**Background**

Contractors who clean solar farms and large roofs still send people onto the glass with poles and hoses. It is slow, and they slip. They need a radio-controlled robot on tracks that drives over the panels and scrubs them with a powered brush while the operator stands beside the array. Water comes from the operator's own hose. The maker is a small metalworking shop that will build 300 a year.

**Goals**

- Scrub a strip at least 1.0 m wide in one pass.
- Travel at 40 m/min or more, on wet glass sloping up to 15 degrees.
- Work 3 hours on one charge, from a 24 V battery.
- Stop and hold on the slope when the radio link or the power is lost.
- Let one person fit or remove the brush unit without tools.
- Take a second brush unit of up to 8 kg at the rear later.

**Constraints**

- Mass with battery and brush: 45 kg at most, carried by two people.
- Width with the brush unit off: 700 mm at most, for the walkways between arrays.
- Module clamps and frame edges stand up to 10 mm above the glass; gaps between panels are up to 30 mm. Both must be crossed.
- The hose brings water at up to 6 bar and pulls with up to 50 N. It must stay clear of the tracks whichever way the robot turns. The water is handed on at a G1/4 port, to which users connect their own spray bar.
- Outdoor use, with spray and dust: IP65 for the electrics. Parts left in the sun reach 60 °C.
- The shop has general machinists and fitters. It can't pay for moulds or dies for its own parts, and one pair of fitters assembles each robot.

**Design reasoning**

**What the slope asks of the tracks**

I budget 35 kg, but adding up the groups gives 40 kg without the transmitter, so I size with that, and with 48 for the second brush. On 15 degrees, 40 kg pulls downhill with 40 × 9.81 × sin 15° = 102 N. I allow 30 N of bristle drag, and the hose may pull back with 50 N. A 30-tooth T10 pulley moves the belt 300 mm a turn, a pitch radius of 47.7 mm, so each track needs 182 × 0.0477 / 2 = 4.3 N m.

Turning costs more. With the tracks 423 mm apart, 525 mm of contact and a friction of 0.6, skidding round takes 0.6 × 392 × 0.525 / 4 = 31 N m, or 3.5 N m more at each pulley. A turn on the slope therefore asks 7.8 N m for a few seconds, or 9.7 with the second brush. I choose a sealed 24 V, 120 W gearmotor with a 19:1 reducer, rated 6 N m with a 15 N m peak. At 3,000 rpm it gives 158 rpm, or 47 m/min. Its spring-applied brake holds 0.5 × 19 = 9.5 N m without current, against (122 + 50) × 0.0477 / 2 = 4.1 N m from slope and hose with the second brush fitted.

**Fitting two long motors into 700 mm**

Each motor is 182 mm long with its gland, and the rails stand 314 mm apart. Side by side at one end, two need 364 mm. That widens the robot from 634 to 684 mm over the handles and leaves no room for leads between the glands. So the right motor sits at the front and the left one at the rear. One side is then the other turned half round, and both use the same rail and outer plate.

I could hang the tracks on the electrics box, but then every bump works on its seal. Instead two 6 mm 6061 rails carry everything, tied by two 16 mm bars, and the box hangs between them on six spacers. Rails and outer plates are laser-cut, then milled where something must fit. Short spigots on the roller axles and spacers locate the outer plate.

**Tracks that don't hurt glass**

Steel chain with bolted pads would put hard parts near the glass. I buy a toothed belt, 90 mm wide and 1,350 mm round, with steel cords, a guide rib and a bonded rubber tread. Four 42 mm aluminium rollers a side, 105 mm apart, press the lower run down, so the pulleys don't carry all the weight. The roller bearings are pressed in 0.025 mm tight. Aluminium outgrows steel by 13 millionths per degree, so on 28 mm the grip lasts another 69 K, to almost 90 °C. At the loose end of the P7 fit it starts at only 0.005 mm and is gone by 34 °C, so the rings must also be bonded with retaining compound.

An outboard 6001 bearing shares the belt's pull with the gearbox. The idler moves 3 mm outward for tension and 20 mm inward for a belt change once the outer plate is off.

**One roller, carried ahead and free to rise**

Two disc brushes covering the same width would each be about 580 mm across and hang far ahead. One 120 mm roller with 1,160 mm of bristles keeps the weight close. Its motor can't go inside the core, which has a 36 mm bore for a 52 mm motor, and at the roller's end it would add 154 mm to the width. It hangs behind the middle of the beam on two 3 mm stainless angles. An 8 mm countershaft runs to the right end, where a 6.35 mm pitch chain drives the roller 1:1.

The 80 W motor with its 10:1 gearhead gives 300 rpm and 2.2 N m. My 30 N of drag at 60 mm radius needs 1.8 N m. At the 6 N m peak the chain pulls 6 / 0.0163 = 370 N. Left open, it would run in the spray and its sprockets could draw in a finger, so a cover milled from 6061 bar encloses them on the right end plate. Two M4 screws hold it through posts between the chain's runs, and two holes underneath let water out. It adds 9 mm at the brush's right end, and comes off when the chain is tensioned.

The beam is a 60 × 20 × 2 mm 6063 tube. The tracks can't push harder than they grip, 0.6 × 48 × 9.81 = 280 N. Caught at the outer end of the chain cover, that bends the beam to about 280 × 499 / 1,685 = 83 MPa at the rivet-nut holes by the arm, where 6063-T6 yields at 170. The nearer arm takes 280 × 812 / 327 = 695 N.

A rigid mount would jam on clamps, and springs would need setting. Instead two bent stainless arms drop over pegs on the rails, and a hand-pulled plunger on each side is both lock and pivot. The front pegs stop the brush with its bristles 5.4 mm into the glass (207 × sin 1.5°), and it can rise 50 mm. Slots in the arms' feet adjust the depth. The rear ends of the rails have the same pegs and plungers for the second brush.

The plastic brush sleeve is 1,198 mm long. At polypropylene's 0.15 mm per metre and degree, it outgrows its aluminium core, between screws 1.18 m apart, by 1.18 × 40 × 0.127 = 6 mm from 20 to 60 °C. It is fixed at the driven end and slotted for 6 mm at the other, which leaves no reserve, so the slot must be made longer.

**Keeping the hose off the tracks**

A hose trailing from the rear gets run over on the way back. I put a swivel on the lid with a level stainless pipe that holds the coupling 770 mm out, beyond the handles and both ends of the rails. With 50 N on it and its own weight, the root sees 41 N m; an 18 × 2 mm tube has a section modulus of 363 mm³, so 113 MPa against a yield of 205; the weld's fatigue life is still to be worked out. A 6 mm doubler and two square tubes under the lid carry this to hinges and latches. No water enters the box. Before the lid is opened, the pipe is turned to the left and a hook holds it there.

**Box, battery and wiring**

The box is welded from 2 mm 5052 sheet and powder-coated. Blind nuts, sealed sockets and a foam gasket squeezed from 6 to 4 mm keep water out; a membrane vent relieves pressure. The 24 V, 52 Ah pack weighs 7.9 kg and sits 58 mm behind the middle, against the brush.

One board drives all motors. The lid button feeds the relay, gate supply and brakes, so pressing it off stops and holds the robot even if the relay sticks. Loss of radio stops the motors and sets the brakes. Motor leads loop outside to plugs on the end walls. The antenna lead has slack at the hinge.

**Assembly and service**

Box first, then electrics and battery. Each rail is built up with motor, rollers and belt, and screwed to the box; the outer plates follow, then the lid. The brush unit is built separately, with the chain cover last, and dropped on its pegs. For a new sleeve, the idle end plate slides off its dowels and bearing, both core screws come out, and the sleeve draws off the core.

**Check against the brief**

- Strip 1.0 m: met, 1.16 m.
- Speed 40 m/min: met at rated motor speed, 47; at the battery's lowest 21 V about 47 × 21 / 24 = 41, to be tested.
- 15 degrees: met for torque. Grip needs a friction of 182 / 379 = 0.48 with brush drag and full hose pull; to be tested on wet, soapy glass.
- 3 hours: met by a new pack on a steady climb, which draws about 13 A: 52 / 13 = 4 h. One brush and both tracks at rated current, with the controls, draw 17.3 A, and 52 / 17.3 = 3.0 h, with no reserve for ageing; an aged pack is to be timed. A second brush at full load cuts it to about 2.4 h.
- Stop and hold: met for brake torque; grip on wet glass to be tested, and radio loss on each robot.
- Brush without tools: met; two plungers and one plug.
- Second brush: met; mounts, socket and board output are there.
- 45 kg: met on the 40 kg estimate; to be weighed. Carrying by two: met. With the brush on, the centre of mass lies some 100 mm ahead of the handles' middle, and handles of 146 mm would end 27 mm short of it. At 340 mm they are straight for 148 mm either way, so both carriers can grip level with that centre, brush on or off.
- 700 mm: met, 634 over the handles, with the hose pipe turned lengthwise.
- 10 mm clamps: met; the outer plates clear the glass by 13 mm.
- 30 mm gaps: met. The centre of mass lies, by estimate, some 160 mm behind the front pulley's axle, and still some 45 mm behind it downhill with the hose hanging ahead, so the nose doesn't drop.
- Hose: missed when it lies slack. The coupling hangs beyond the tracks all round, but a slack hose lying on the glass ahead can still be run over. The robot can't be released without a self-winding reel beside the array, which keeps the hose taut with less than 50 N at the coupling; whether it keeps up at 47 m/min, and how much hose can drag on the glass before it fails, are to be tested. Towards the brush's front corners, up to 812 mm from the swivel, the pipe falls short and the hose may touch the brush, or a second one at the rear almost anywhere along it; guards over the front brush's ends and the whole rear one must be added.
- 6 bar and G1/4: port met; the seals are to be pressure-tested.
- IP65: to be tested.
- 60 °C: missed for bearing grip until the rings are bonded; sleeve growth is met, but without reserve until the slot is longer; the battery's temperature is to be tested.
- Shop: met for tooling; its own parts need no moulds or dies. Whether one pair of fitters can keep up with 300 a year is to be timed.

Another weak spot must go before release. Nothing senses the panel's edge, so the operator must, and one wrong move can drop 40 kg off a roof. Sensors at the four corners must stop the tracks at an edge but pass 30 mm gaps; how far ahead they look follows from the stopping distance on wet glass, to be measured. The model lacks the hose reel, the brush guards and the edge sensors.

With a second brush, the motors' peaks add up to 48 A on a 30 A fuse, so the controller holds their sum to 30 A. A hard catch with the brush set low can bend an arm. That stays open: the 280 N leaves out the robot's momentum, 48 × 0.78² / 2 = 15 J, so arms and beam must be worked out for it, and thickened or given a part that yields first.

design.py (build123d, millimetres) builds the pieces and their assembly, and ends with product, the parts list, where each made piece names the folder of its shop programs. Its other words: bodies: what moves as one, the first standing still; joins: how the copies of a body hold; joints: a tree, each at 0 in the pose drawn; stops: copies that meet at the end of a range; couples: gears, screws, belts and cables; rolls: how it runs on the floor; cables: drawn only; order: each copy with the way it comes from, and how far; show: about six seconds of the product at work; along: threaded on before the wire is fixed; yearly: how many are made in a year; spec: the ratings, loads, sizes and flows of such a product; drives: what moves each axis; tools: tool points with their payload. Part 1 of 4:

FILE: design.py
"""Tracked solar panel cleaning robot. x is to the right, y ahead, z up; the glass is z = 0."""

import math

from build123d import *


# ---------------------------------------------------------------- standard sizes
CLEAR = {3: 3.4, 4: 4.5, 5: 5.5, 6: 6.6, 8: 9}  # ISO 273 clearance holes
PITCH = {3: 0.5, 4: 0.7, 5: 0.8, 6: 1, 8: 1.25}
KEY_AF = {3: 2.5, 4: 3, 5: 4, 6: 5, 8: 6}
CAP_HEAD = {3: 5.5, 4: 7, 5: 8.5, 6: 10, 8: 13}  # ISO 4762
BUTTON_HEAD = {4: 7.6, 5: 9.5, 6: 10.5}  # ISO 7380
SUNK_HEAD = {5: 11.2, 6: 13.44}  # ISO 10642
BEARING_BORE, BEARING_D, BEARING_W, BEARING_RING = 12, 28, 8, 17.1  # 6001-2RS
THIN_BORE, THIN_D, THIN_W, THIN_RING = 17, 30, 7, 21.2  # 6903-2RS
SLIP, TIGHT, PRESS = 0.02, 0.01, 0.02  # off a sliding shaft, on a bearing journal, on a plug's grip
SEAT_D, END_FLOAT = BEARING_D + 0.01, 0.5  # H7: outer rings that stand still slide in their seats, and each shaft's far bearing floats
EDGE, SMALL_EDGE = 0.5, 0.3  # lead-in chamfers
THREAD_DEPTH = 12  # blind M5 and M6 holes

# ---------------------------------------------------------------- tracks
WHEELBASE, TRACK_X, TRACK_W = 525, 211.5, 90
BELT_PITCH, BELT_BACK, BELT_TOOTH = 10, 2, (5.3, 3.5, 2.5)  # T10; tooth root, tip, height
RIB_W, RIB_H, GROOVE_W = 10, 6, 11.5  # guide rib and its grooves
PULLEY_TEETH, PULLEY_R = 30, 46.8
PULLEY_GAP, GAP_FLANK, GAP_RADII = (6.57, 3.4), 25, (0.8, 0.5)  # T10 groove to ISO 17396: mouth and depth, flank, tip and root radius
RIM_R, HUB_R, POCKET_DEPTH = 38.5, 13.5, 36  # a ring pocket lightens each end of a pulley
PULLEY_BORE, PULLEY_GROOVE, KEY_W, KEY_L, KEYWAY_TO = 14, RIB_H + 1, 5, 22, 9.3  # DIN 6885 key 5 x 5
PAD_T, PAD_L, PADS_ON_RUN, PADS_ON_PULLEY = 5.2, 49, 10, 3
SIPES, SIPE_PITCH, SIPE_W, SIPE_DEPTH, WAVES, WAVE_H = 11, 4.2, 1.5, 1.5, 8, 1.1
SEAM_X, SEAM_W, SPLICE_W, SPLICE_FROM, SPLICE_ANGLE = 25, 1, 4, 21, 31  # the tread is laid in two strips, which are scarfed
SPLICES = {1: (1, 6), -1: (3, 8)}  # right and left track: the pads of the upper run that have a scarf joint, counted from the rear
BELT_R = PULLEY_R + BELT_BACK
AXLE_Y, AXLE_Z = WHEELBASE / 2, BELT_R + PAD_T
TRACK_IN, TRACK_OUT = TRACK_X - TRACK_W / 2, TRACK_X + TRACK_W / 2
ROLLER_D, ROLLER_BORE, ROLLER_GROOVE, ROLLER_PITCH = 42, 25, 4.5, 105
ROLLER_YS = [(k - 1.5) * ROLLER_PITCH for k in range(4)]
ROLLER_Z = PAD_T + BELT_BACK + BELT_TOOTH[2] + ROLLER_D / 2
SEAT_DEPTH = BEARING_W + 0.1

# ---------------------------------------------------------------- side frames
PLATE_T, RAIL_IN, OUTER_IN = 6, 157, 260
RAIL_OUT, OUTER_OUT = RAIL_IN + PLATE_T, OUTER_IN + PLATE_T
SPAN, SIDE_GAP = OUTER_IN - RAIL_OUT, TRACK_IN - RAIL_OUT
RAIL_TOP, RAIL_BOTTOM, RAIL_TAPER_Y, NOSE_Y, NOSE_R = 100, 16, 315, 391, 18
OUTER_R = 41
MOUNT_Y, MOUNT_Z, PEG_Y = 376, 72, 18
BLOCK_L, BLOCK_H, BLOCK_T, BLOCK_BOSS, BLOCK_R, BLOCK_EDGE = 54, 18, 14, 27, 3.5, 1
PLUNGER_THREAD, PLUNGER_PITCH, PLUNGER_PIN, PLUNGER_STROKE = 12, 1.5, 6, 6
PLUNGER_NOSE, PLUNGER_SLOT, PLUNGER_TIP = (11, 12), 3, 2
PEG_NECK, PEG_FLANGE, PEG_BORE = (12, 4.5), (15, 1.5), 6.2  # a brush arm hangs between the rail and the flange
UPPER_Z, SPACER_YS, BOX_SCREW_YS = 84, (-130, 130), (-180, 0, 180)
TIE_YS, TIE_Z, TIE_D = (-105, 105), 36, 16
AXLE_D, SPACER_D, BUSH_D, STANDOFF_D = 14, 12, 16, 16
SPIGOT_D, SPIGOT_L, SPIGOT_PLAY, POST_THREAD = 8, 2, 0.03, 14  # axles and spacers dowel the outer plate to the rail, and the pegs stand in like seats
POST_AF, AXLE_FLAT, SPACER_FLAT = 10, 3, 8  # spanner flats at their outer ends
AXLE_HOLES = [(y, ROLLER_Z) for y in ROLLER_YS] + [(y, UPPER_Z) for y in SPACER_YS]
HANDLE_D, HANDLE_SPAN, HANDLE_REACH, HANDLE_Z, HANDLE_THREAD = 18, 340, 42, 68, 16  # gripped level with the centre of mass, brush on or off; keys pass above to the spacers' screws and below to the jack screw
HANDLE_BEND = 22
MOTOR_D, MOTOR_L, MOTOR_FLANGE, MOTOR_FLANGE_T, MOTOR_BOLTS = 60, 169, 56, 10, 45
MOTOR_PILOT, MOTOR_SHAFT_L, MOTOR_GLAND = 36, 30, 13
HOUSING_D, HOUSING_T, HOUSING_BOSS, HOUSING_L, HOUSING_PILOT, HOUSING_LIP, HOUSING_PCD = 50, 5, 32, 7, 2.5, 24, 41
TAKE_UP_L, TAKE_UP_H, TAKE_UP_T, TAKE_UP_BODY, TAKE_UP_EAR, TAKE_UP_R, TAKE_UP_LIP = 53, 58, 10, 34, 4, 5, 22
TAKE_UP_BOLTS, BOLTS_INWARD, SHAFT_SLOT, BEARING_SLOT = (20, 44), 4, 19, 29
TAKE_UP_TRAVEL, SLACK = 3, 20  # the idler goes outward to tension the belt, and inward until the belt's rib passes over the pulleys
TAKE_UP_AT = BOLTS_INWARD - (SLACK - TAKE_UP_TRAVEL) / 2  # the housing's middle, from its bearing
TENSION_BAR, TENSION_L, TENSION_BOLTS, TENSION_OFFSET, PULL_OFFSET = 10, 30, 20, 37, -45
JACK_L, PULL_THREAD = 25, 10.5
COLLAR_D, STUB_SPIGOT = 17, 30
DRIVE_BEARING_X = OUTER_OUT - HOUSING_PILOT - END_FLOAT

# ---------------------------------------------------------------- box and lid
SHEET, LID_W, LID_L, LID_Z, SKIRT = 2, 300, 450, 160, 20
BOX_W, BOX_L, BOX_Z, BOX_BEND = 294, 440, 55, 6
RIM_W, GASKET_T, GASKET_GAP, GASKET_W = 14, 6, 4, 9  # foam squeezed by a third
GASKET, WINDOW_R = (BOX_W - 6, BOX_L - 6, 8), 4
RIM_Z = LID_Z - SHEET - GASKET_GAP - SHEET
FLOOR_Z = BOX_Z + SHEET
LATCH_X, LATCH_Z, LATCH_OUT, LOOP_AT, LOOP_L = 92, 118, 10, (6, 14), 41  # on its keeper a loop is stretched by 2, and lies 3 past centre
WALL_RIVET_ZS, LID_RIVET_Z, LID_RIVET_X, RIVET_HOLE = (99, 112), 150, 7, 3.1
LOOP_SWING = 63
HINGE_Y, HINGE_Z = 228, 135
SOCKET_X, SOCKET_ZS, SOCKET_D, SOCKET_BACK, PLUG_L = 130, (72, 103), 20, 16, 64
SOCKET_FLAT, SOCKET_NUT_H = 9, 3.5  # the flat keys a socket in the wall
BREATHER_AT, BREATHER_D = (60, 120), 12  # in the left wall
BUTTON_AT, BUTTON_D, ANTENNA_AT, ANTENNA_STUD = (114, 93), 19, (114, 137), 12
CLINCH_SHANK, CLINCH_DEPTH = 1.4, 9
DOUBLER, PANEL_PLAY = (160, 110, PLATE_T), 0.3
LID_RIB, LID_RIB_L, LID_RIB_X = 15, 390, 88  # square tubes that take the hose's pull from the doubler to hinges and latches
STAY_AT, EYE_R, EYE_WIRE = (-68, -25), 7, 4  # the stay's eye on the doubler
SADDLE, SADDLE_YS, SADDLE_Z = (14, 44), (-120, 40), 86  # wire saddles on the right wall
CLIP_FOOT, CLIP_EYE, WALL_CLIP_AT, LID_CLIP_AT = 14, 3, (55, 125), (114, 185)  # they grip the antenna's lead on both sides of the hinge
CLINCH_HOLE, STUD_HOLE, STANDOFF_HOLE, STANDOFF_L = 8.7, 5, 4.2, 8  # self-clinching M6 nut, M5 stud and M3 standoff
BATTERY, BATTERY_Y = (200, 275, 78), -58
TRAY_W, TRAY_LIP, SIDE_LIP_L, TRAY_STUD_X, TRAY_STUD_Y = 260, 20, 150, 119, 110
STRAP_W, STRAP_T, STRAP_SLOT, STRAP_BAR = 38, 1.5, (40, 3), 6  # the battery's strap goes round a bar of each side lip
DECK, DECK_Y, DECK_STUDS = (256, 112), 144, (242, 96)  # electronics plate
BOARD, BOARD_X, BOARD_HOLES = (170, 90, 1.6), -27, (80, 80)
BOARD_PLUGS = {  # keyed headers on the board
    "supply": (70, 12), "front brush": (-68, 31), "right motor": (-36, 31), "left motor": (4, 31), "rear brush": (36, 31),
    "right encoder": (-55, -36), "left encoder": (22, -36), "receiver": (48, -36), "key": (62, -36),
}
SUPPLY_PINS = 7.2  # XT60
FUSE_X, FUSE_STUDS, RELAY_AT, RECEIVER_AT, SMALL_FUSE_AT = 76, 64, (107, 2), (108, -22), (100, -48)  # on the electronics plate
DECK_Z, BOARD_Z = FLOOR_Z + SHEET, FLOOR_Z + STANDOFF_L
TRAY_STUDS = [(i * TRAY_STUD_X, j * TRAY_STUD_Y) for j in (-1, 1) for i in (-1, 1)]
DECK_HOLES = [(i * DECK_STUDS[0] / 2, j * DECK_STUDS[1] / 2) for j in (-1, 1) for i in (-1, 1)]
PART_STUDS = [(FUSE_X, -FUSE_STUDS / 2), (FUSE_X, FUSE_STUDS / 2), RELAY_AT]
BOARD_POSTS = [(i * BOARD_HOLES[0], j * BOARD_HOLES[1] / 2) for j in (-1, 1) for i in (-1, 0, 1)]
FLOOR_STUDS = [(x, BATTERY_Y + y) for x, y in TRAY_STUDS] + [(x, DECK_Y + y) for x, y in DECK_HOLES]
STAY_STUD, EYE_NUT_H, EYE_BOLT_H = FLOOR_STUDS[2], 11, 4
TRANSMITTER_AT, TRANSMITTER_TURN = (-47, 1), 15

# ---------------------------------------------------------------- hose swivel
SWIVEL_Y, SWIVEL_TURN = 124, 11
FLANGE_D, FLANGE_T, FLANGE_PCD, FLANGE_ANGLES = 88, 5, 72, (45, 135, 208, 332)
BOSS_D, BOSS_H, BOSS_TOP_D, BASE_H = 46, 28, 26, 37
NOTCH_W, NOTCH_R, PORT_FACE, PORT_Z = 50, 6.5, 19, 17
PORT_THREAD, PORT_PITCH, PORT_DEPTH = 13.157, 1.337, 9.5  # G1/4
SPINDLE_THREAD, SPINDLE_PITCH, SPINDLE_THREAD_L, SPINDLE_RELIEF = 18, 1.5, 11, (15.5, 3)
BASE_SEAL_D, BASE_TAP, BASE_DRILL = 18.6, 14, 25
NECK_D, NECK_L, NECK_AF, NECK_FLAT, NECK_STEP = 24, 8, 21, 6, (19.5, 1)
BODY_D, BODY_L, ARM_Z = 34, 48, 29
BODY_BORE, BODY_RELIEF, ARM_SEAT, ARM_PORT = 17.5, (26, 1), 12, 7
SEAL_ZS, SEAL_GROOVE, SEAL_LEAD = (21.5, 36.5), (14.5, 2.4), (0.6, 1)  # O-rings squeezed 17%
CHANNEL_D, CHANNEL_W, WATER_D, CROSS_D = 20.5, 8, 7, 5
CAP_D, CAP_T, CAP_RECESS = 26, 3.5, (16, 1)
PIPE_D, PIPE_WALL, PIPE_L, PIPE_THREAD_L, PIPE_PITCH = 18, 2, 720, 12, 1.5
BODY_Z, ARM_SOCKET = LID_Z + BASE_H + NECK_L, PIPE_D + 0.1
HOOK_AT, HOOK_W, HOOK_HEAD, HOOK_PLAY = (-15, 148), 16, 23, 0.25  # a hook on the lid's left skirt holds the arm abeam while the lid is open
HOOK_POST, HOOK_SHIM, HOOK_WASHER = (7.1, 6), 0.3, 1  # it turns on a self-clinching M4 standoff, against a wave washer
HOOK_REACH = math.dist(HOOK_AT, (SWIVEL_Y, BODY_Z + ARM_Z))

# ---------------------------------------------------------------- brush module; y and z from the middle of the beam's rear face
BEAM_L, BEAM_H, BEAM_W, BEAM_WALL, BEAM_Y, BEAM_Z = 1216, 60, 20, 2, 487, 60
BEAM_BOLT_X, BEAM_BOLT_Z, SPARE_HOLE_X, SPARE_HOLE_D = 593, 20, 345, 5
PLUG_LONG, PLUG_PLAY, PLUG_SCREW_Z, PLUG_LIP = 30, 0.4, 10, 2  # a plug's lip bears on the beam's end
DOWEL, DOWEL_IN, DOWEL_Z, DOWEL_HOLE = (4, 12), 7, 22, 4.1  # two dowels in each plug set its end plate
THIN_T, ARM_X, ARM_FOOT, ARM_H, ARM_SCREW_X, ARM_SCREW_Z = 3, 163.5, 33, 64, 149, 15
ARM_TAIL, ARM_BELLY, ARM_BACK, NOTCH_PLAY, SHAFT_HOLE = 32, 15, 22, 0.8, 12  # from the pivot; the back stands high over the notches
FLOAT_DOWN, FLOAT_UP = 1.5, 14  # the pegs carry the module with its bristles 5 into the glass, and it rides up over obstacles
DEPTH_SLOT, DEPTH_RISE = 21.5, -4  # length and middle of the slots in the arms' feet: they set the bristles from 1 clear of the glass to 20 deep
FOOT_R = 5
RIVET_NUT_D = 7  # M5 rivet nut
ANGLE_X, ANGLE_FOOT, ANGLE_LEG, ANGLE_H, ANGLE_SCREW_X, ANGLE_SCREW_Z = 30, 37, 57, 52, 22.5, 19
BRUSH_MOTOR_D, BRUSH_MOTOR_L, BRUSH_FLANGE, BRUSH_FLANGE_T, BRUSH_BOLTS, BRUSH_PILOT = 52, 154, 50, 6, 40, 25
ADAPTER_W, ADAPTER_AT, ADAPTER_L, ADAPTER_CONE, ADAPTER_BOLTS = 53, -74, 30, 10, 43  # the square housing between motor and gearhead
CHAIN_PITCH, SPROCKET_TEETH, CHAIN_SPAN, SPROCKET_L, SPROCKET_T, SPROCKET_HUB = 6.35, 16, 20, 16, 2.8, 22  # 04C
COUNTER_Y = -31
BRUSH_Y = COUNTER_Y + CHAIN_SPAN * CHAIN_PITCH
CHAIN_EASE, CHAIN_TRAVEL, GUIDE_PLAY = 0.5, 3, 0.3  # the brush's housings slide back to fit the chain, and ahead to tension it
HOUSING_RING = (30, 52)  # tapped ring that clamps them to the end plates
LONG_PILOT, CIRCLIP_GROOVE, CIRCLIP_T = 5.5, (29.4, 1.3), 1.2  # a circlip, DIN 472 28 x 1.2, fixes the brush's bearing at the chain's end
IDLE_FLOAT = 2  # the other bearing slides so far either way
COVER_R, COVER_WALL, COVER_DEPTH, COVER_POST, COVER_YS, COVER_DRAIN = 28, 2, 30, 10, (26, 62), 5  # the chain's cover; its posts stand between the chain's runs
END_IN, END_R = BEAM_L / 2 + PLUG_LIP, 27
END_OUT = END_IN + PLATE_T
END_BEARING_X = END_OUT - HOUSING_PILOT
SPROCKET_X = END_BEARING_X + BEARING_W + SIDE_GAP
SHAFT_END_X, FLAT_L, FLAT_DEPTH, SET_SCREW_AT = SPROCKET_X + SPROCKET_L, 14, 1, 7
COUNTER_D, SLEEVE_D, SMALL_PIN, COLLAR_X = 8, 14, 3, 349
COUPLING_X, COUPLING_L, COUPLING_PINS = 35, 50, (18, 45)
COUPLING_SLOT = (3.2, 9)  # the countershaft's pin drives in it and is free endwise
COUNTER_FROM, COUNTER_TO, SLEEVE_X, SLEEVE_PIN_X = 65, 599, 582, 590
SLEEVE_END = END_IN + HOUSING_PILOT - BEARING_W
BRUSH_D, BRUSH_L, SLEEVE_OD, SLEEVE_L, TUFT_RINGS, TUFTS, TUFT_GAP = 120, 1160, 50, 1198, 79, 30, 0.2
CORE_D, CORE_WALL, CORE_L, CORE_SCREW, CORE_SCREW_X = 40, 2, 1200, 5, 591
SLEEVE_HOLE, SLEEVE_GROWTH = 9, 6  # the screws' heads drive the sleeve; at the idle end it is slotted, and grows in the sun
BUNG_L, BUNG_COLLAR, STUB_D = 35, 3, 14
STUB_FROM = CORE_L / 2 - BUNG_L


# ================================================================ sketch helpers
def polar(radius, degrees):
    return radius * math.cos(math.radians(degrees)), radius * math.sin(math.radians(degrees))


def corners(width, height):
    return [(i * width / 2, j * height / 2) for j in (-1, 1) for i in (-1, 1)]


def bolt_circle(start):
    return [polar(HOUSING_PCD / 2, start + 90 * k) for k in range(4)]


def shifted(points, dx, dy):
    return [(x + dx, y + dy) for x, y in points]


def stepped(*steps, edge=EDGE, start=0):
    """(radius, z) along the outside of a shaft of (diameter, length) steps, with its outer corners chamfered."""
    points, z = [], start
    for k, (d, length) in enumerate(steps):
        before, after = steps[k - 1][0] if k else 0, steps[k + 1][0] if k + 1 < len(steps) else 0
        low, high = (min(edge, (d - other) / 8) if d - other > 1 else 0 for other in (before, after))
        points += [(d / 2 - low, z), (d / 2, z + low)] if low > 0 else [(d / 2, z)]
        z += length
        points += [(d / 2, z - high), (d / 2 - high, z)] if high > 0 else [(d / 2, z)]
    return points


def bored(*steps, edge=EDGE, start=0):
    """(radius, z) along a through bore of (diameter, length) steps, with both mouths chamfered."""
    points, z = [], start
    for d, length in steps:
        points += [(d / 2, z), (d / 2, z + length)]
        z += length
    (r0, z0), (r1, z1) = points[0], points[-1]
    return [(r0 + edge, z0), (r0, z0 + edge), *points[1:-1], (r1, z1 - edge), (r1 + edge, z1)] if edge else points


def section(outside, inside=None):
    """Half section of a round piece, to revolve about Z."""
    inside = inside or [(0, outside[0][1]), (0, outside[-1][1])]
    with BuildSketch(Plane.XZ) as half:
        Polygon(*outside, *reversed(inside), align=None)
    return half.sketch


def strip(plane, path, thickness, radius):
    """Edge-on view of bent sheet, from the corners of its middle line."""
    with BuildSketch(plane) as edge_on:
        with BuildLine():
            FilletPolyline(*path, radius=radius + thickness / 2)
        trace(line_width=thickness)
    return edge_on.sketch


def rounds(plane, points, d):
    with BuildSketch(plane) as discs:
        with Locations(*points):
            Circle(d / 2)
    return discs.sketch


def hexagon(z, across_flats):
    with BuildSketch(Plane.XY.offset(z)) as flats:
        RegularPolygon(across_flats / 2, 6, major_radius=False)
    return flats.sketch


def slab(plane, width, height, at=(0, 0), radius=0):
    with BuildSketch(plane) as face:
        with Locations(at):
            RectangleRounded(width, height, radius) if radius else Rectangle(width, height)
    return face.sketch


def tangent(point, centre, radius, side):
    """Where a line from a point touches a circle; side +1 keeps the circle on the line's right."""
    dx, dy = point[0] - centre[0], point[1] - centre[1]
    x, y = polar(radius, math.degrees(math.atan2(dy, dx) - side * math.acos(radius / math.hypot(dx, dy))))
    return centre[0] + x, centre[1] + y


def drill_depth(thread, depth=THREAD_DEPTH):
    return depth + 3 * PITCH[thread]


def blind_hole(d, core, depth, drilled):
    """Half section of a blind hole below z = 0: diameter d to depth, then the core drill with its point."""
    step = [(core / 2, -depth), (d / 2, -depth)] if d > core else []
    return section([(0, -drilled - 0.3 * core), (core / 2, -drilled), *step, (d / 2, 0)], [(0, 0)])


def tapped(thread, depth=THREAD_DEPTH):
    with BuildPart() as hole:
        revolve(blind_hole(thread, thread - PITCH[thread], depth, drill_depth(thread, depth)), Axis.Z)
    return hole.part


def turned(outside, inside=None):
    with BuildPart() as piece:
        revolve(section(outside, inside), Axis.Z)
    return piece.part


def tie_bar(outside, depth=THREAD_DEPTH):
    """A round bar with M6 in both ends."""
    with BuildPart() as bar:
        revolve(section(outside), Axis.Z)
        with Locations(Pos(0, 0, outside[-1][1]), Location((0, 0, outside[0][1]), (180, 0, 0))):
            add(tapped(6, depth), mode=Mode.SUBTRACT)
    return bar.part


def spigoted(*steps):
    """The outside of a bar between rail and outer plate; z = 0 is its inner shoulder."""
    spigot = (SPIGOT_D - SPIGOT_PLAY, SPIGOT_L)
    return stepped(spigot, *steps, spigot, start=-SPIGOT_L)


def post(outside, flat):
    with BuildPart() as bar:
        add(tie_bar(outside, POST_THREAD))
        with GridLocations(POST_AF + 4, 0, 2, 1), Locations((0, 0, SPAN)):
            Box(4, AXLE_D, 2 * flat, mode=Mode.SUBTRACT)
    return bar.part


# ================================================================ side frames (plates lie flat: x ahead, y up, z outward)
MOTOR_HOLES = shifted(corners(MOTOR_BOLTS, MOTOR_BOLTS), AXLE_Y, AXLE_Z)
TAKE_UP_SCREWS = shifted(corners(*TAKE_UP_BOLTS), BOLTS_INWARD, 0)
TAKE_UP_HOLES = shifted(TAKE_UP_SCREWS, -AXLE_Y, AXLE_Z)
TENSION_HOLES, PULL_HOLES = ([(offset - AXLE_Y, AXLE_Z + s * TENSION_BOLTS / 2) for s in (-1, 1)] for offset in (TENSION_OFFSET, PULL_OFFSET))
MOUNT_HOLES = [(s * MOUNT_Y, MOUNT_Z) for s in (-1, 1)]
PEG_HOLES = [(y + s * PEG_Y, z) for y, z in MOUNT_HOLES for s in (-1, 1)]
BOX_HOLES = [(y, UPPER_Z) for y in BOX_SCREW_YS]
TIE_HOLES = [(y, TIE_Z) for y in TIE_YS]
HANDLE_HOLES = [(s * HANDLE_SPAN / 2, HANDLE_Z) for s in (-1, 1)]
DRIVE_HOUSING_HOLES = shifted(bolt_circle(0), AXLE_Y, AXLE_Z)


def rail_blank():
    top, bottom, nose = (RAIL_TAPER_Y, RAIL_TOP), (RAIL_TAPER_Y, RAIL_BOTTOM), (NOSE_Y, MOUNT_Z)
    upper, lower = tangent(top, nose, NOSE_R, 1), tangent(bottom, nose, NOSE_R, -1)
    with BuildSketch() as blank:
        with BuildLine():
            Polyline((0, RAIL_TOP), top, upper)
            ThreePointArc(upper, (NOSE_Y + NOSE_R, MOUNT_Z), lower)
            Polyline(lower, bottom, (0, RAIL_BOTTOM), (0, RAIL_TOP))
        make_face()
        mirror(about=Plane.YZ)
        fillet([v for v in blank.vertices() if abs(abs(v.X) - RAIL_TAPER_Y) < 0.01], 30)
        with Locations(((SLACK - TAKE_UP_TRAVEL) / 2 - AXLE_Y, AXLE_Z)):
            SlotCenterToCenter(SLACK + TAKE_UP_TRAVEL, SHAFT_SLOT, mode=Mode.SUBTRACT)
        with Locations(*MOUNT_HOLES):
            Circle((PLUNGER_THREAD + 0.5) / 2, mode=Mode.SUBTRACT)
    return blank.sketch


def make_rail():
    with BuildPart() as rail:
        extrude(rail_blank(), PLATE_T)
        with Locations(Pos(0, 0, PLATE_T)):
            with Locations((AXLE_Y, AXLE_Z)):
                Hole(MOTOR_PILOT / 2)
            with Locations(*MOTOR_HOLES):
                CounterSinkHole(CLEAR[5] / 2, SUNK_HEAD[5] / 2, counter_sink_angle=90)
            with Locations(*AXLE_HOLES, *BOX_HOLES, *TIE_HOLES, *PEG_HOLES):
                Hole(CLEAR[6] / 2)
            with Locations(*AXLE_HOLES, *PEG_HOLES):
                CounterSinkHole(SPIGOT_D / 2, SPIGOT_D / 2 + SMALL_EDGE, SPIGOT_L + 0.5, counter_sink_angle=90)
            with Locations(*TAKE_UP_HOLES):
                Hole(5 / 2)
            with Locations(*PULL_HOLES):
                Hole(4 / 2)
    return rail.part


def outer_plate_blank():
    with BuildSketch() as blank:
        with Locations((0, AXLE_Z)):
            SlotCenterToCenter(WHEELBASE, 2 * OUTER_R)
        with Locations((-AXLE_Y, AXLE_Z)):
            SlotCenterToCenter(2 * TAKE_UP_TRAVEL, BEARING_SLOT, mode=Mode.SUBTRACT)
        with Locations(*HANDLE_HOLES):
            Circle(CLEAR[8] / 2, mode=Mode.SUBTRACT)
    return blank.sketch


def make_outer_plate():
    with BuildPart() as plate:
        extrude(outer_plate_blank(), PLATE_T)
        with Locations(Pos(0, 0, PLATE_T)):
            with Locations((AXLE_Y, AXLE_Z)):
                CounterSinkHole(HOUSING_BOSS / 2, HOUSING_BOSS / 2 + EDGE, counter_sink_angle=90)
            with Locations(*AXLE_HOLES):
                CounterSinkHole(SPIGOT_D / 2, SUNK_HEAD[6] / 2, counter_sink_angle=90)
            with Locations(*TAKE_UP_HOLES):
                Hole(5 / 2)
            with Locations(*TENSION_HOLES, *DRIVE_HOUSING_HOLES):
                Hole(4 / 2)
        with Locations(*[Location((x, y, 0), (180, 0, 0)) for x, y in AXLE_HOLES]):
            CounterSinkHole(SPIGOT_D / 2, SPIGOT_D / 2 + SMALL_EDGE, counter_sink_angle=90)
    return plate.part


def make_handle():
    with BuildPart() as handle:
        with BuildLine(Plane.XZ) as path:
            half = HANDLE_SPAN / 2
            FilletPolyline((-half, 0), (-half, HANDLE_REACH), (half, HANDLE_REACH), (half, 0), radius=HANDLE_BEND)
        sweep(rounds(Plane.XY, [(-half, 0)], HANDLE_D), path.line)
        with Locations(Location((-half, 0, 0), (180, 0, 0)), Location((half, 0, 0), (180, 0, 0))):
            add(tapped(8, HANDLE_THREAD), mode=Mode.SUBTRACT)
    return handle.part


def mount_block_outline():
    with BuildSketch() as outline:
        RectangleRounded(BLOCK_L, BLOCK_H, BLOCK_R)
        Circle(BLOCK_BOSS / 2)
        fillet([v for v in outline.vertices() if 1 < abs(v.X) < BLOCK_BOSS / 2 - 1], BLOCK_R + 1)
    return outline.sketch


def make_mount_block():
    with BuildPart() as block:
        extrude(mount_block_outline(), BLOCK_T)
        chamfer(block.edges().group_by(Axis.Z)[0], BLOCK_EDGE)
        Hole(PLUNGER_THREAD / 2)
        with Locations((-PEG_Y, 0), (PEG_Y, 0)):
            Hole(6 / 2)
    return block.part


STANDOFF_OUTSIDE = stepped((STANDOFF_D, RAIL_IN - BOX_W / 2))
TIE_OUTSIDE = stepped((TIE_D, 2 * RAIL_IN))
SPACER_OUTSIDE = spigoted((SPACER_D, SPAN))
PEG_FOOT = [*stepped((SPIGOT_D - SPIGOT_PLAY, SPIGOT_L), edge=SMALL_EDGE, start=-SPIGOT_L)[:2], ((SPIGOT_D - SPIGOT_PLAY) / 2, 0), (PEG_NECK[0] / 2, 0)]  # the neck bears with its whole face
PEG_OUTSIDE = PEG_FOOT + stepped(PEG_NECK, PEG_FLANGE)[2:]


def make_box_spacer():
    return turned(STANDOFF_OUTSIDE, bored((CLEAR[6], RAIL_IN - BOX_W / 2), edge=0))


def make_cross_tie():
    return tie_bar(TIE_OUTSIDE)


def make_plate_spacer():
    return post(SPACER_OUTSIDE, SPACER_FLAT)


def make_peg_sleeve():
    return turned(PEG_OUTSIDE, bored((PEG_BORE, SPIGOT_L + PEG_OUTSIDE[-1][1]), edge=0, start=-SPIGOT_L))


# ================================================================ running gear
def pulley_section():
    """Stock T10 pulley bar, with a tooth on +X."""
    (mouth, depth), lean = PULLEY_GAP, math.tan(math.radians(GAP_FLANK))
    at_mouth = math.sqrt(PULLEY_R**2 - (mouth / 2) ** 2)
    flank = [(x, mouth / 2 + (x - at_mouth) * lean) for x in (PULLEY_R + 1, PULLEY_R - depth)]
    with BuildSketch() as bar:
        Circle(PULLEY_R)
        with PolarLocations(0, PULLEY_TEETH, 180 / PULLEY_TEETH):
            Polygon(*flank, *[(x, -y) for x, y in flank[::-1]], align=None, mode=Mode.SUBTRACT)
        fillet([v for v in bar.vertices() if math.hypot(v.X, v.Y) > PULLEY_R - 1 and abs(v.Y) > 0.1], GAP_RADII[0])
        fillet([v for v in bar.vertices() if math.hypot(v.X, v.Y) < PULLEY_R - depth + 1], GAP_RADII[1])
    return bar.sketch


PULLEY_INSIDE = bored((PULLEY_BORE, TRACK_W))


def make_track_pulley():
    with BuildPart() as pulley:
        extrude(pulley_section(), TRACK_W)
        with BuildSketch(Plane.XY, Plane.XY.offset(TRACK_W - POCKET_DEPTH)):
            Circle(RIM_R)
            Circle(HUB_R, mode=Mode.SUBTRACT)
        extrude(amount=POCKET_DEPTH, mode=Mode.SUBTRACT)
        revolve(section(PULLEY_INSIDE), Axis.Z, mode=Mode.SUBTRACT)
        extrude(slab(Plane.XY, KEYWAY_TO, KEY_W, (KEYWAY_TO / 2, 0)), TRACK_W, mode=Mode.SUBTRACT)
        revolve(slab(Plane.XZ, 2 * PULLEY_GROOVE, GROOVE_W, (PULLEY_R, TRACK_W / 2)), Axis.Z, mode=Mode.SUBTRACT)
    return pulley.part


JOURNAL = BEARING_BORE + TIGHT
STUB_OUTSIDE = stepped((PULLEY_BORE - SLIP, STUB_SPIGOT), (COLLAR_D, DRIVE_BEARING_X - TRACK_OUT), (JOURNAL, BEARING_W - 0.2))
IDLER_OUTSIDE = stepped((JOURNAL, BEARING_W), (PULLEY_BORE - 0.04, TRACK_OUT - RAIL_IN), (COLLAR_D, OUTER_OUT - TRACK_OUT - END_FLOAT), (JOURNAL, BEARING_W))
ROLLER_SEAT = (BEARING_D - 0.025, BEARING_W + 0.2)  # P7, which still grips at 80 C; the bearings are pressed home on its floor, and the bushes leave them 0.4 of end play
AXLE_SEAT = SIDE_GAP + ROLLER_SEAT[1] + 0.3  # so the axle's shoulders stay clear of the inner rings
AXLE_OUTSIDE = spigoted((BEARING_BORE - TIGHT, AXLE_SEAT), (AXLE_D, SPAN - 2 * AXLE_SEAT), (BEARING_BORE - TIGHT, AXLE_SEAT))
BUSH_OUTSIDE, BUSH_BORE = stepped((BUSH_D, SIDE_GAP), edge=SMALL_EDGE), 12.1
ROLLER_OUTSIDE = stepped((ROLLER_D, (TRACK_W - GROOVE_W) / 2), (ROLLER_D - 2 * ROLLER_GROOVE, GROOVE_W), (ROLLER_D, (TRACK_W - GROOVE_W) / 2))
ROLLER_INSIDE = bored(ROLLER_SEAT, (ROLLER_BORE, TRACK_W - 2 * ROLLER_SEAT[1]), ROLLER_SEAT)


def housing_profiles(pilot, seat):
    """Outside and inside of a flanged bearing housing; z = 0 is the face that bears."""
    outside = stepped((HOUSING_BOSS - SLIP, pilot), (HOUSING_D, HOUSING_T), (HOUSING_BOSS, HOUSING_L - HOUSING_T), start=-pilot)
    return outside, bored((SEAT_D, seat), (HOUSING_LIP, pilot + HOUSING_L - seat), start=-pilot, edge=SMALL_EDGE)


BEARING_HOUSING = housing_profiles(HOUSING_PILOT, BEARING_W + 0.2)
BRUSH_HOUSING = housing_profiles(LONG_PILOT, LONG_PILOT - HOUSING_PILOT + BEARING_W)
CIRCLIP_Z = -HOUSING_PILOT - CIRCLIP_GROOVE[1] / 2


def make_stub_shaft():
    return turned(STUB_OUTSIDE, bored((CLEAR[5], STUB_OUTSIDE[-1][1]), edge=0))


def make_idler_shaft():
    return turned(IDLER_OUTSIDE)


def make_roller():
    return turned(ROLLER_OUTSIDE, ROLLER_INSIDE)


def make_roller_axle():
    return post(AXLE_OUTSIDE, AXLE_FLAT)


def make_bush():
    return turned(BUSH_OUTSIDE, bored((BUSH_BORE, SIDE_GAP), edge=SMALL_EDGE))


def flanged_housing(profiles):
    with BuildPart() as housing:
        revolve(section(*profiles), Axis.Z)
        with Locations(*bolt_circle(45)):
            Hole(CLEAR[4] / 2)
    return housing.part


def make_bearing_housing():
    return flanged_housing(BEARING_HOUSING)


def make_brush_housing():
    d, width = CIRCLIP_GROOVE
    with BuildPart() as housing:
        add(flanged_housing(BRUSH_HOUSING))
        extrude(rounds(Plane.XY.offset(CIRCLIP_Z), [(0, 0)], d), width / 2, both=True, mode=Mode.SUBTRACT)
    return housing.part


EAR_SLOTS, EAR_SLOT_L = [(TAKE_UP_AT, s * TAKE_UP_BOLTS[1] / 2) for s in (-1, 1)], TAKE_UP_BOLTS[0] + SLACK + TAKE_UP_TRAVEL
TAKE_UP_ENDS = TAKE_UP_AT - TAKE_UP_L / 2, TAKE_UP_AT + TAKE_UP_L / 2


def take_up_outline():
    return slab(Plane.XY, TAKE_UP_L, TAKE_UP_H, (TAKE_UP_AT, 0), TAKE_UP_R)


def make_take_up_housing():
    """Its bearing is on the Z axis, and +x points to the drive pulley."""
    with BuildPart() as housing:
        extrude(take_up_outline(), TAKE_UP_EAR)
        extrude(slab(Plane.XY, TAKE_UP_L, TAKE_UP_BODY, (TAKE_UP_AT, 0)), TAKE_UP_T)
        with BuildSketch():
            with Locations(*EAR_SLOTS):
                SlotCenterToCenter(EAR_SLOT_L, CLEAR[5])
        extrude(amount=TAKE_UP_EAR, mode=Mode.SUBTRACT)
        revolve(section(bored((SEAT_D, SEAT_DEPTH), (TAKE_UP_LIP, TAKE_UP_T - SEAT_DEPTH), edge=SMALL_EDGE)), Axis.Z, mode=Mode.SUBTRACT)
        with Locations(Location((TAKE_UP_ENDS[0], 0, TENSION_BAR / 2), (0, -90, 0))):
            add(tapped(5, PULL_THREAD), mode=Mode.SUBTRACT)
    return housing.part


def jack_block(bore):
    with BuildPart() as block:
        extrude(slab(Plane.XY, TENSION_BAR, TENSION_L), TENSION_BAR)
        with Locations((0, -TENSION_BOLTS / 2), (0, TENSION_BOLTS / 2)):
            Hole(CLEAR[4] / 2)
        extrude(rounds(Plane.YZ, [(0, TENSION_BAR / 2)], bore), TENSION_BAR, both=True, mode=Mode.SUBTRACT)
    return block.part


def make_tension_block():
    """On the outer plate; the screw in its thread pushes the housing."""
    return jack_block(5)


def make_pull_block():
    """On the rail; the screw through it draws the housing, and takes its key from the rail's end."""
    return jack_block(CLEAR[5])


def wavy_band(y0, y1, z):
    """A zigzag band across the track."""
    wave = [(TRACK_W * (k / WAVES / 2 - 0.5), WAVE_H * (-1) ** k) for k in range(2 * WAVES + 1)]
    with BuildSketch(Plane.XY.offset(z)) as band:
        Polygon(*shifted(wave, 0, y0), *shifted(wave, 0, y1)[::-1], align=None)
    return band.sketch


def wavy_bar(y0, y1, z0, z1):
    with BuildPart() as bar:
        extrude(wavy_band(y0, y1, z0), z1 - z0, dir=(0, 0, 1))
    return bar.part


def make_track_pad():
    with BuildPart() as pad:
        extrude(wavy_band(-PAD_L / 2, PAD_L / 2, 0), PAD_T, dir=(0, 0, 1))
        with GridLocations(0, SIPE_PITCH, 1, SIPES):
            add(wavy_bar(-SIPE_W / 2, SIPE_W / 2, PAD_T - SIPE_DEPTH, PAD_T + 1), mode=Mode.SUBTRACT)
        extrude(slab(Plane.XY.offset(PAD_T), SEAM_W, 2 * PAD_L, (SEAM_X, 0)), -SIPE_DEPTH, mode=Mode.SUBTRACT)
    return pad.part


def make_splice_pad():
    """The scarf joint of each strip crosses the sipes as a smooth band."""
    with BuildPart() as pad:
        add(make_track_pad())
        with BuildSketch(Plane.XY.offset(PAD_T - SIPE_DEPTH)):
            for x0, x1 in ((-TRACK_W / 2, SEAM_X - SEAM_W / 2), (SEAM_X + SEAM_W / 2, TRACK_W / 2)):
                line = [(x0, SPLICE_FROM), (x1, SPLICE_FROM - (x1 - x0) * math.tan(math.radians(SPLICE_ANGLE)))]
                Polygon(*shifted(line, 0, -SPLICE_W / 2), *shifted(line, 0, SPLICE_W / 2)[::-1], align=None)
        extrude(amount=SIPE_DEPTH, dir=(0, 0, 1))
    return pad.part


def make_bent_pad():
    """The same tread, where the belt flexes round a pulley."""

    def angle(along):
        return math.degrees(along / (BELT_R + 0.44 * PAD_T))

    def round_pulley(along):
        return Pos(0, 0, -BELT_R) * Rot(-angle(along), 0, 0) * Pos(0, 0, BELT_R)

    with BuildPart() as pad:
        with BuildSketch(Plane.YZ):
            with Locations((0, -BELT_R)):
                Circle(BELT_R + PAD_T)
                Circle(BELT_R, mode=Mode.SUBTRACT)
            Rectangle(PAD_L + 10, 30, mode=Mode.INTERSECT)
        extrude(amount=TRACK_W / 2, both=True)
        for side in (-1, 1):
            with Locations(round_pulley(side * PAD_L / 2)):
                add(wavy_bar(*sorted((0, side * 20)), -10, 10), mode=Mode.SUBTRACT)
        with Locations(*[round_pulley((k - SIPES // 2) * SIPE_PITCH) for k in range(SIPES)]):
            add(wavy_bar(-SIPE_W / 2, SIPE_W / 2, PAD_T - SIPE_DEPTH, PAD_T + 1), mode=Mode.SUBTRACT)
        with BuildSketch(Plane.YZ.offset(SEAM_X)):
            with Locations((0, -BELT_R)):
                Circle(BELT_R + PAD_T + 1)
                Circle(BELT_R + PAD_T - SIPE_DEPTH + 0.2, mode=Mode.SUBTRACT)
        extrude(amount=SEAM_W / 2, both=True, mode=Mode.SUBTRACT)
    return pad.part


def on_belt(s):
    """Place on the belt's tooth root line, s along the pitch line from the top of the front pulley; y points outward."""
    wrap = PULLEY_TEETH * BELT_PITCH / 2
    lap, s = divmod(s, wrap + WHEELBASE)
    place = Pos(AXLE_Y - max(s - wrap, 0), 0) * Rot(0, 0, -180 * min(s / wrap, 1)) * Pos(0, PULLEY_R)
    return Rot(0, 0, 180 * lap) * place


def make_track_belt():
    root, tip, height = BELT_TOOTH
    with BuildPart() as belt:
        with BuildSketch():
            SlotCenterToCenter(WHEELBASE, 2 * BELT_R)
            SlotCenterToCenter(WHEELBASE, 2 * PULLEY_R, mode=Mode.SUBTRACT)
            with Locations(*[on_belt(s) for s in range(0, 2 * WHEELBASE + PULLEY_TEETH * BELT_PITCH, BELT_PITCH)]):
                Polygon((-root / 2, 0.3), (-root / 2, 0), (-tip / 2, -height), (tip / 2, -height), (root / 2, 0), (root / 2, 0.3), align=None)
        extrude(amount=TRACK_W / 2, both=True)
        with BuildSketch():
            SlotCenterToCenter(WHEELBASE, 2 * PULLEY_R + 1)
            SlotCenterToCenter(WHEELBASE, 2 * (PULLEY_R - RIB_H), mode=Mode.SUBTRACT)
        extrude(amount=RIB_W / 2, both=True)
    return belt.part


def gland(z):
    """A small cable gland standing on z."""
    with BuildPart() as piece:
        extrude(hexagon(z, 13), 3)
        revolve(section([(5, z + 3), (5, z + MOTOR_GLAND - 2), (4, z + MOTOR_GLAND)]), Axis.Z)
        extrude(hexagon(z + 5, 12), 5)
    return piece.part


def make_motor_gland():
    return gland(0)


def make_track_motor():
    """Flange face on z = 0, shaft toward +z."""
    with BuildPart() as case:
        extrude(slab(Plane.XY, MOTOR_FLANGE, MOTOR_FLANGE, radius=5), -MOTOR_FLANGE_T)
        barrel = stepped((MOTOR_D, MOTOR_L - 56), (MOTOR_D - 2, 1), (MOTOR_D, 4), (MOTOR_D - 3, 46 - MOTOR_FLANGE_T), (MOTOR_D - 5, 1), (MOTOR_D - 3, 4), start=-MOTOR_L, edge=1)
        revolve(section(barrel), Axis.Z)
        revolve(section(stepped((MOTOR_PILOT - SLIP, 4), start=-1)), Axis.Z)
        extrude(rounds(Plane.XY.offset(-MOTOR_L), [(-9, 16)], 11), -4)  # pressure vent
        with Locations((0, 0, 3)):
            Hole((COLLAR_D + 0.06) / 2, 33)
        with Locations(*corners(MOTOR_BOLTS, MOTOR_BOLTS)):
            Hole(5 / 2, MOTOR_FLANGE_T)
    return case.part


MOTOR_SHOULDER = TRACK_IN - RAIL_IN


def make_track_motor_shaft():
    with BuildPart() as shaft:
        revolve(section(stepped((COLLAR_D, 30 + MOTOR_SHOULDER), (PULLEY_BORE - TIGHT, MOTOR_SHAFT_L), start=-30)), Axis.Z)
        with BuildSketch(Plane.YZ.offset(PULLEY_BORE / 2 - 3)):
            with Locations((0, MOTOR_SHOULDER + MOTOR_SHAFT_L / 2)):
                SlotOverall(KEY_L, KEY_W, rotation=90)
        extrude(amount=KEY_W, mode=Mode.SUBTRACT)
        with Locations((0, 0, MOTOR_SHOULDER + MOTOR_SHAFT_L)):
            Hole(5 / 2, 17)
    return shaft.part


def make_key():
    with BuildPart() as key:
        with BuildSketch(Plane.YZ):
            SlotOverall(KEY_L, KEY_W, rotation=90)
        extrude(amount=KEY_W)
    return key.part


PLUNGER_L = BLOCK_T + PLATE_T


def make_plunger_body():
    """z = 0 bears on the mount block; the pin points to +z. The knob's lugs drop into the slot, or rest across it."""
    nose_d, nose_l = PLUNGER_NOSE
    bore = bored((PLUNGER_PIN + 0.06, nose_l + 2), (8.2, PLUNGER_STROKE + 3), (PLUNGER_PIN + 0.06, PLUNGER_L - PLUNGER_STROKE - 5), start=-nose_l, edge=0)
    with BuildPart() as body:
        revolve(section(stepped(PLUNGER_NOSE, (PLUNGER_THREAD, PLUNGER_L), start=-nose_l)), Axis.Z)
        extrude(hexagon(0, 14), -5)
        revolve(section(bore), Axis.Z, mode=Mode.SUBTRACT)
        extrude(slab(Plane.XY.offset(-nose_l), PLUNGER_SLOT, 2 * nose_d), PLUNGER_STROKE, mode=Mode.SUBTRACT)
    return body.part


def make_plunger_pin():
    """Its cone lifts an arm that hangs low on its pegs."""
    r, tip, collar = PLUNGER_PIN / 2, PLUNGER_L + PLUNGER_STROKE, 2 + PLUNGER_STROKE
    return turned([(r, -22), (r, collar), (4, collar), (4, collar + 3), (r, collar + 3), (r, tip - PLUNGER_TIP), (r - PLUNGER_TIP, tip)])


def make_plunger_knob():
    nose_d, nose_l = PLUNGER_NOSE
    with BuildPart() as knob:
        revolve(section([(7, -30), (10, -29), (11, -27.5), (11, -26), (10, -25), (6.5, -24), (6.5, -nose_l)]), Axis.Z)
        extrude(slab(Plane.XY.offset(-nose_l), PLUNGER_SLOT - 0.2, nose_d), PLUNGER_STROKE)
        extrude(rounds(Plane.XY.offset(-22), [(0, 0)], PLUNGER_PIN), 22, mode=Mode.SUBTRACT)
    return knob.part


# ================================================================ box and lid
def make_box_tub():
    """Floor and long sides; the underside is z = 0."""
    side, top = (BOX_W - SHEET) / 2, RIM_Z - BOX_Z
    with BuildPart() as tub:
        extrude(strip(Plane.XZ, [(-side, top), (-side, SHEET / 2), (side, SHEET / 2), (side, top)], SHEET, BOX_BEND), BOX_L / 2, both=True)
        extrude(rounds(Plane.YZ, shifted(BOX_HOLES, 0, -BOX_Z), CLINCH_HOLE), BOX_W, both=True, mode=Mode.SUBTRACT)
        extrude(rounds(Plane.YZ, shifted([BREATHER_AT], 0, -BOX_Z), BREATHER_D + PANEL_PLAY), -BOX_W, mode=Mode.SUBTRACT)
        with Locations(*FLOOR_STUDS):
            Hole(STUD_HOLE / 2, SHEET)
    return tub.part


def socket_section(play=0):
    """The keyed barrel of a socket, with its flat below."""
    with BuildSketch() as barrel:
        Circle((SOCKET_D + play) / 2)
        with Locations((0, -SOCKET_FLAT - play / 2)):
            Rectangle(SOCKET_D, SOCKET_D, align=(Align.CENTER, Align.MAX), mode=Mode.SUBTRACT)
    return barrel.sketch


def make_box_end_wall():
    """Lies flat: x across the box, y up from the glass."""
    with BuildPart() as wall:
        with BuildSketch() as blank:
            with Locations((0, (FLOOR_Z + RIM_Z) / 2)):
                Rectangle(BOX_W - 2 * SHEET, RIM_Z - FLOOR_Z)
            fillet(blank.vertices().group_by(Axis.Y)[0], BOX_BEND)
            with Locations(*[(SOCKET_X, z) for z in SOCKET_ZS]):
                add(socket_section(PANEL_PLAY), mode=Mode.SUBTRACT)
        extrude(amount=SHEET)
        with Locations(*[(s * LATCH_X, z) for s in (-1, 1) for z in WALL_RIVET_ZS]):
            Hole(RIVET_HOLE / 2)
    return wall.part


def frame(width, length, band, radius):
    with BuildSketch() as ring:
        RectangleRounded(width, length, radius)
        RectangleRounded(width - 2 * band, length - 2 * band, WINDOW_R, mode=Mode.SUBTRACT)
    return ring.sketch


def make_box_rim():
    with BuildPart() as rim:
        extrude(frame(BOX_W, BOX_L, RIM_W, 1), SHEET)
    return rim.part


def make_lid_gasket():
    with BuildPart() as gasket:
        extrude(frame(*GASKET[:2], GASKET_W, GASKET[2]), GASKET_T)
    return gasket.part


FLANGE_HOLES = [polar(FLANGE_PCD / 2, a) for a in FLANGE_ANGLES]
LID_RIVET_XS = [s * LATCH_X + t * LID_RIVET_X for s in (-1, 1) for t in (-1, 1)]
EAR_DROP, CORNER_GAP = 2 * SHEET + 0.5, 0.2

def make_lid():
    """The top face is z = 0. The corners keep their bend reliefs, outside the gasket"""
    x, y, z = (LID_W - SHEET) / 2, (LID_L - SHEET) / 2, -SHEET / 2
    with BuildPart() as lid:
        extrude(strip(Plane.XZ, [(-x, -SKIRT), (-x, z), (x, z), (x, -SKIRT)], SHEET, SHEET), LID_L / 2 - 2 * SHEET, both=True)
        extrude(strip(Plane.YZ, [(-y, -SKIRT), (-y, z), (y, z), (y, -SKIRT)], SHEET, SHEET), LID_W / 2 - 2 * SHEET, both=True)
        with BuildSketch(Plane.XY.offset(-SKIRT)):
            with GridLocations(0, 2 * y, 1, 2):
                Rectangle(LID_W, SHEET)
            with GridLocations(2 * x, 0, 2, 1):
                Rectangle(SHEET, LID_L - 2 * SHEET - 2 * CORNER_GAP)
        extrude(amount=SKIRT - EAR_DROP)
        with Locations(*shifted(FLANGE_HOLES, 0, SWIVEL_Y)):
            Hole(CLEAR[5] / 2)
        with Locations(BUTTON_AT):
            Hole((BUTTON_D + PANEL_PLAY) / 2)
        with Locations(ANTENNA_AT):
            Hole((ANTENNA_STUD + PANEL_PLAY) / 2)
        extrude(rounds(Plane.YZ, shifted([HOOK_AT], 0, -LID_Z), HOOK_POST[0]), -LID_W, mode=Mode.SUBTRACT)
        extrude(rounds(Plane.XZ, [(r, LID_RIVET_Z - LID_Z) for r in LID_RIVET_XS], RIVET_HOLE), LID_L, both=True, mode=Mode.SUBTRACT)
    return lid.part


def doubler_blank():
    return slab(Plane.XY, *DOUBLER[:2], radius=10)


def make_lid_doubler():
    with BuildPart() as doubler:
        extrude(doubler_blank(), DOUBLER[2])
        with Locations(*FLANGE_HOLES, STAY_AT):
            Hole(5 / 2)
    return doubler.part


def make_lid_rib():
    with BuildPart() as rib:
        with BuildSketch():
            Rectangle(LID_RIB, LID_RIB)
            Rectangle(LID_RIB - 2 * SHEET, LID_RIB - 2 * SHEET, mode=Mode.SUBTRACT)
        extrude(amount=LID_RIB_L / 2, both=True)
    return rib.part


TRAY_IN, TRAY_SIDE = BATTERY[1] / 2 + 1, BATTERY[0] / 2 + STRAP_T
STRAP_SLOT_Z = TRAY_LIP - STRAP_BAR - STRAP_SLOT[1] / 2
STRAP_TOP = SHEET + BATTERY[2] + 2 * STRAP_T


def tray_floor():
    """With an ear for each stud, and the reliefs of the side lips."""
    with BuildSketch() as floor:
        RectangleRounded(TRAY_W, 2 * (TRAY_IN - 2 * SHEET), 5)
        with GridLocations(TRAY_W, 0, 2, 1):
            Rectangle(TRAY_W - 2 * (TRAY_SIDE - 2 * SHEET), SIDE_LIP_L + 4 * SHEET, mode=Mode.SUBTRACT)
    return floor.sketch


def make_battery_tray():
    with BuildPart() as tray:
        extrude(tray_floor(), SHEET)
        for plane, inside, length in ((Plane.YZ, TRAY_IN, BATTERY[0]), (Plane.XZ, TRAY_SIDE, SIDE_LIP_L)):
            u = inside + SHEET / 2
            extrude(strip(plane, [(-u, TRAY_LIP), (-u, SHEET / 2), (u, SHEET / 2), (u, TRAY_LIP)], SHEET, SHEET), length / 2, both=True)
        extrude(slab(Plane.YZ, *STRAP_SLOT, (0, STRAP_SLOT_Z), 1), TRAY_W, both=True, mode=Mode.SUBTRACT)
        with Locations(*TRAY_STUDS):
            Hole(CLEAR[6] / 2)
    return tray.part


def make_battery_strap():
    """The tray's underside is z = 0."""
    x, bar, top = BATTERY[0] / 2, TRAY_LIP - STRAP_BAR, STRAP_TOP
    eye, under = TRAY_SIDE + SHEET + STRAP_T, top - 2 * STRAP_T
    with BuildPart() as strap:
        with BuildSketch(Plane.XZ) as band:
            Polygon((0, under), (x, under), (x, bar - STRAP_T), (eye, bar - STRAP_T), (eye, TRAY_LIP), (x + 2 * STRAP_T, TRAY_LIP + 10), (x + 2 * STRAP_T, top), (0, top), align=None)
            for z, radius in ((under, 4), (top, 4 + 2 * STRAP_T)):
                fillet([v for v in band.vertices() if v.X > x - 1 and abs(v.Y - z) < 0.01], radius)
            with Locations((TRAY_SIDE, bar)):
                Rectangle(SHEET, STRAP_BAR, align=Align.MIN, mode=Mode.SUBTRACT)
            mirror(about=Plane.YZ)
        extrude(amount=STRAP_W / 2, both=True)
    return strap.part


def make_breather():
    """z = 0 is the wall's outer face."""
    with BuildPart() as vent:
        revolve(section(stepped((BREATHER_D, 10), (15, 6), start=-10)), Axis.Z)
        extrude(hexagon(0, 16), 3)
    return vent.part


def make_electronics_plate():
    with BuildPart() as plate:
        extrude(slab(Plane.XY, *DECK, radius=5), SHEET)
        with Locations(*DECK_HOLES):
            Hole(CLEAR[6] / 2)
        with Locations(*PART_STUDS):
            Hole(STUD_HOLE / 2)
        with Locations(*shifted(BOARD_POSTS, BOARD_X, 0)):
            Hole(STANDOFF_HOLE / 2)
    return plate.part


def make_control_board():
    with BuildPart() as board:
        extrude(slab(Plane.XY, *BOARD[:2]), BOARD[2])
        with Locations(*BOARD_POSTS):
            Hole(3.2 / 2)
    return board.part


BATTERY_OUTLET, XT60 = (76, 56), (16, 8)


def make_battery():
    with BuildPart() as pack:
        extrude(slab(Plane.XY, *BATTERY[:2]), BATTERY[2])
        fillet(pack.edges(), 4)
        with Locations((0, -85, BATTERY[2]), (0, 85, BATTERY[2])):
            Box(90, 24, 30, mode=Mode.SUBTRACT)  # finger pockets
        extrude(slab(Plane.XZ.offset(-BATTERY[1] / 2), XT60[0] - 2 * PRESS, XT60[1] - 2 * PRESS, BATTERY_OUTLET, 2), 8, mode=Mode.SUBTRACT)  # socket
    return pack.part


def make_battery_plug():
    with BuildPart() as plug:
        extrude(slab(Plane.XY.offset(-8), *XT60, radius=2), 18)
        with GridLocations(SUPPLY_PINS, 0, 2, 1):
            Hole(4 / 2)  # contacts and their wires
    return plug.part


FUSE_POSTS, FUSE_TOP, SMALL_FUSE = 30, 22, (24, 12, 22)  # MIDI fuse to ISO 8820-5, and a mini blade fuse


def make_fuse_holder():
    with BuildPart() as holder:
        extrude(slab(Plane.XY, 22, FUSE_STUDS + 14, radius=5), 3)
        extrude(slab(Plane.XY, 22, 48, radius=2), 16)
        extrude(slab(Plane.XY, 12, 18, radius=1), 21)
        extrude(rounds(Plane.XY, [(0, -FUSE_POSTS / 2), (0, FUSE_POSTS / 2)], 7), FUSE_TOP)  # terminals
        with Locations((0, -FUSE_STUDS / 2), (0, FUSE_STUDS / 2)):
            Hole(CLEAR[5] / 2)
    return holder.part


def make_small_fuse():
    with BuildPart() as holder:
        extrude(slab(Plane.XY, *SMALL_FUSE[:2], radius=2), SMALL_FUSE[2])
        extrude(slab(Plane.XY, 11, 4, radius=1), SMALL_FUSE[2] + 6)
    return holder.part


def make_wire_saddle():
    """Its foot is z = 0."""
    height, length = SADDLE
    with BuildPart() as saddle:
        extrude(slab(Plane.XZ, length, height, (0, height / 2), 1), 4, both=True)
        extrude(slab(Plane.XZ, length - 3, height - 3, (0, height / 2), 1), 4, both=True, mode=Mode.SUBTRACT)
        extrude(slab(Plane.XY, length, 20, radius=2), 1)
    return saddle.part


def make_coax_clip():
    """Its foot is z = 0, and the lead runs along X."""
    with BuildPart() as clip:
        extrude(slab(Plane.XY, CLIP_FOOT, CLIP_FOOT, radius=2), 1)
        extrude(slab(Plane.YZ, 5, CLIP_EYE + 2, (0, CLIP_EYE / 2 + 1), 1), 3, both=True)
        extrude(rounds(Plane.YZ, [(0, CLIP_EYE)], 2), 3, both=True, mode=Mode.SUBTRACT)
    return clip.part


def make_eye(collar, bolt):
    """An eye bolt or eye nut, M5; z = 0 is the face that bears."""
    with BuildPart() as eye:
        revolve(section(stepped((12, collar))), Axis.Z)
        with Locations((0, 0, collar + EYE_R)):
            Torus(EYE_R, EYE_WIRE / 2, rotation=(0, 90, 0))
        if bolt:
            revolve(section([*shank(5, PLATE_T - 1), (2.5, 0)]), Axis.Z)
        else:
            extrude(rounds(Plane.XY, [(0, 0)], 5), collar - 2, mode=Mode.SUBTRACT)
    return eye.part


RELAY_PINS, RELAY_TOP = {"30": (-8, 15), "87": (-8, 29), "86": (8, 15), "85": (8, 29)}, 36


def make_relay():
    """The hole of its tab is the origin."""
    with BuildPart() as relay:
        extrude(slab(Plane.XY, 16, 30, (0, 8), 4), 3)
        extrude(slab(Plane.XY, 28, 28, (0, 22), 2), 26)
        with Locations(*[(x, y, RELAY_TOP - 10) for x, y in RELAY_PINS.values()]):
            Box(6.3, 0.8, 20)
        Hole(CLEAR[5] / 2)
    return relay.part


def make_receiver():
    with BuildPart() as receiver:
        extrude(slab(Plane.XY, 34, 24, radius=2), 13)
    return receiver.part


def make_socket():
    """SP20 panel socket with its flange and seal inside the box, and its nut outside; z = 0 is the wall's outer face."""
    with BuildPart() as socket:
        revolve(section(stepped((14, 4), (18, SOCKET_BACK - SHEET - 7), (25, 3), start=-SOCKET_BACK)), Axis.Z)
        extrude(Pos(0, 0, -SHEET) * socket_section(), SHEET + 13)
        with Locations((0, 0, 13)):
            Hole(15 / 2, 8)
        with Locations((0, 7.5, 9)):
            Box(2, 2, 8)  # key
    return socket.part


def make_plug_body():
    with BuildPart() as body:
        revolve(section(stepped((14.9, 8), (19, 37), start=5, edge=SMALL_EDGE)), Axis.Z)
        with Locations((0, 7.5, 9)):
            Box(2.2, 2.2, 8, mode=Mode.SUBTRACT)
    return body.part


def make_plug_ring():
    with BuildPart() as ring:
        revolve(section(stepped((27, 16), start=4, edge=1), bored((SOCKET_D, 9), (19, 7), start=4, edge=0)), Axis.Z)
        extrude(rounds(Plane.XY.offset(7), [polar(14.2, a) for a in range(0, 360, 30)], 3), 13, mode=Mode.SUBTRACT)
    return ring.part


def make_plug_nut():
    with BuildPart() as nut:
        revolve(section([(10.5, 44), (11.5, 45), (11.5, 54), (10, 59), (7, PLUG_L)], bored((19, 6), (6.5, PLUG_L - 50), start=44, edge=0)), Axis.Z)
        extrude(hexagon(44, 21.5), PLUG_L - 44, mode=Mode.INTERSECT)
    return nut.part


def make_dust_cap():
    with BuildPart() as cap:
        revolve(section(stepped((25, 8), edge=1)), Axis.Z)
        with Locations((0, 0, 8)):
            Hole(SOCKET_D / 2, 6)
        extrude(rounds(Plane.XY, [polar(13.3, a) for a in range(15, 360, 30)], 3), 8, mode=Mode.SUBTRACT)  # grip flutes
    return cap.part
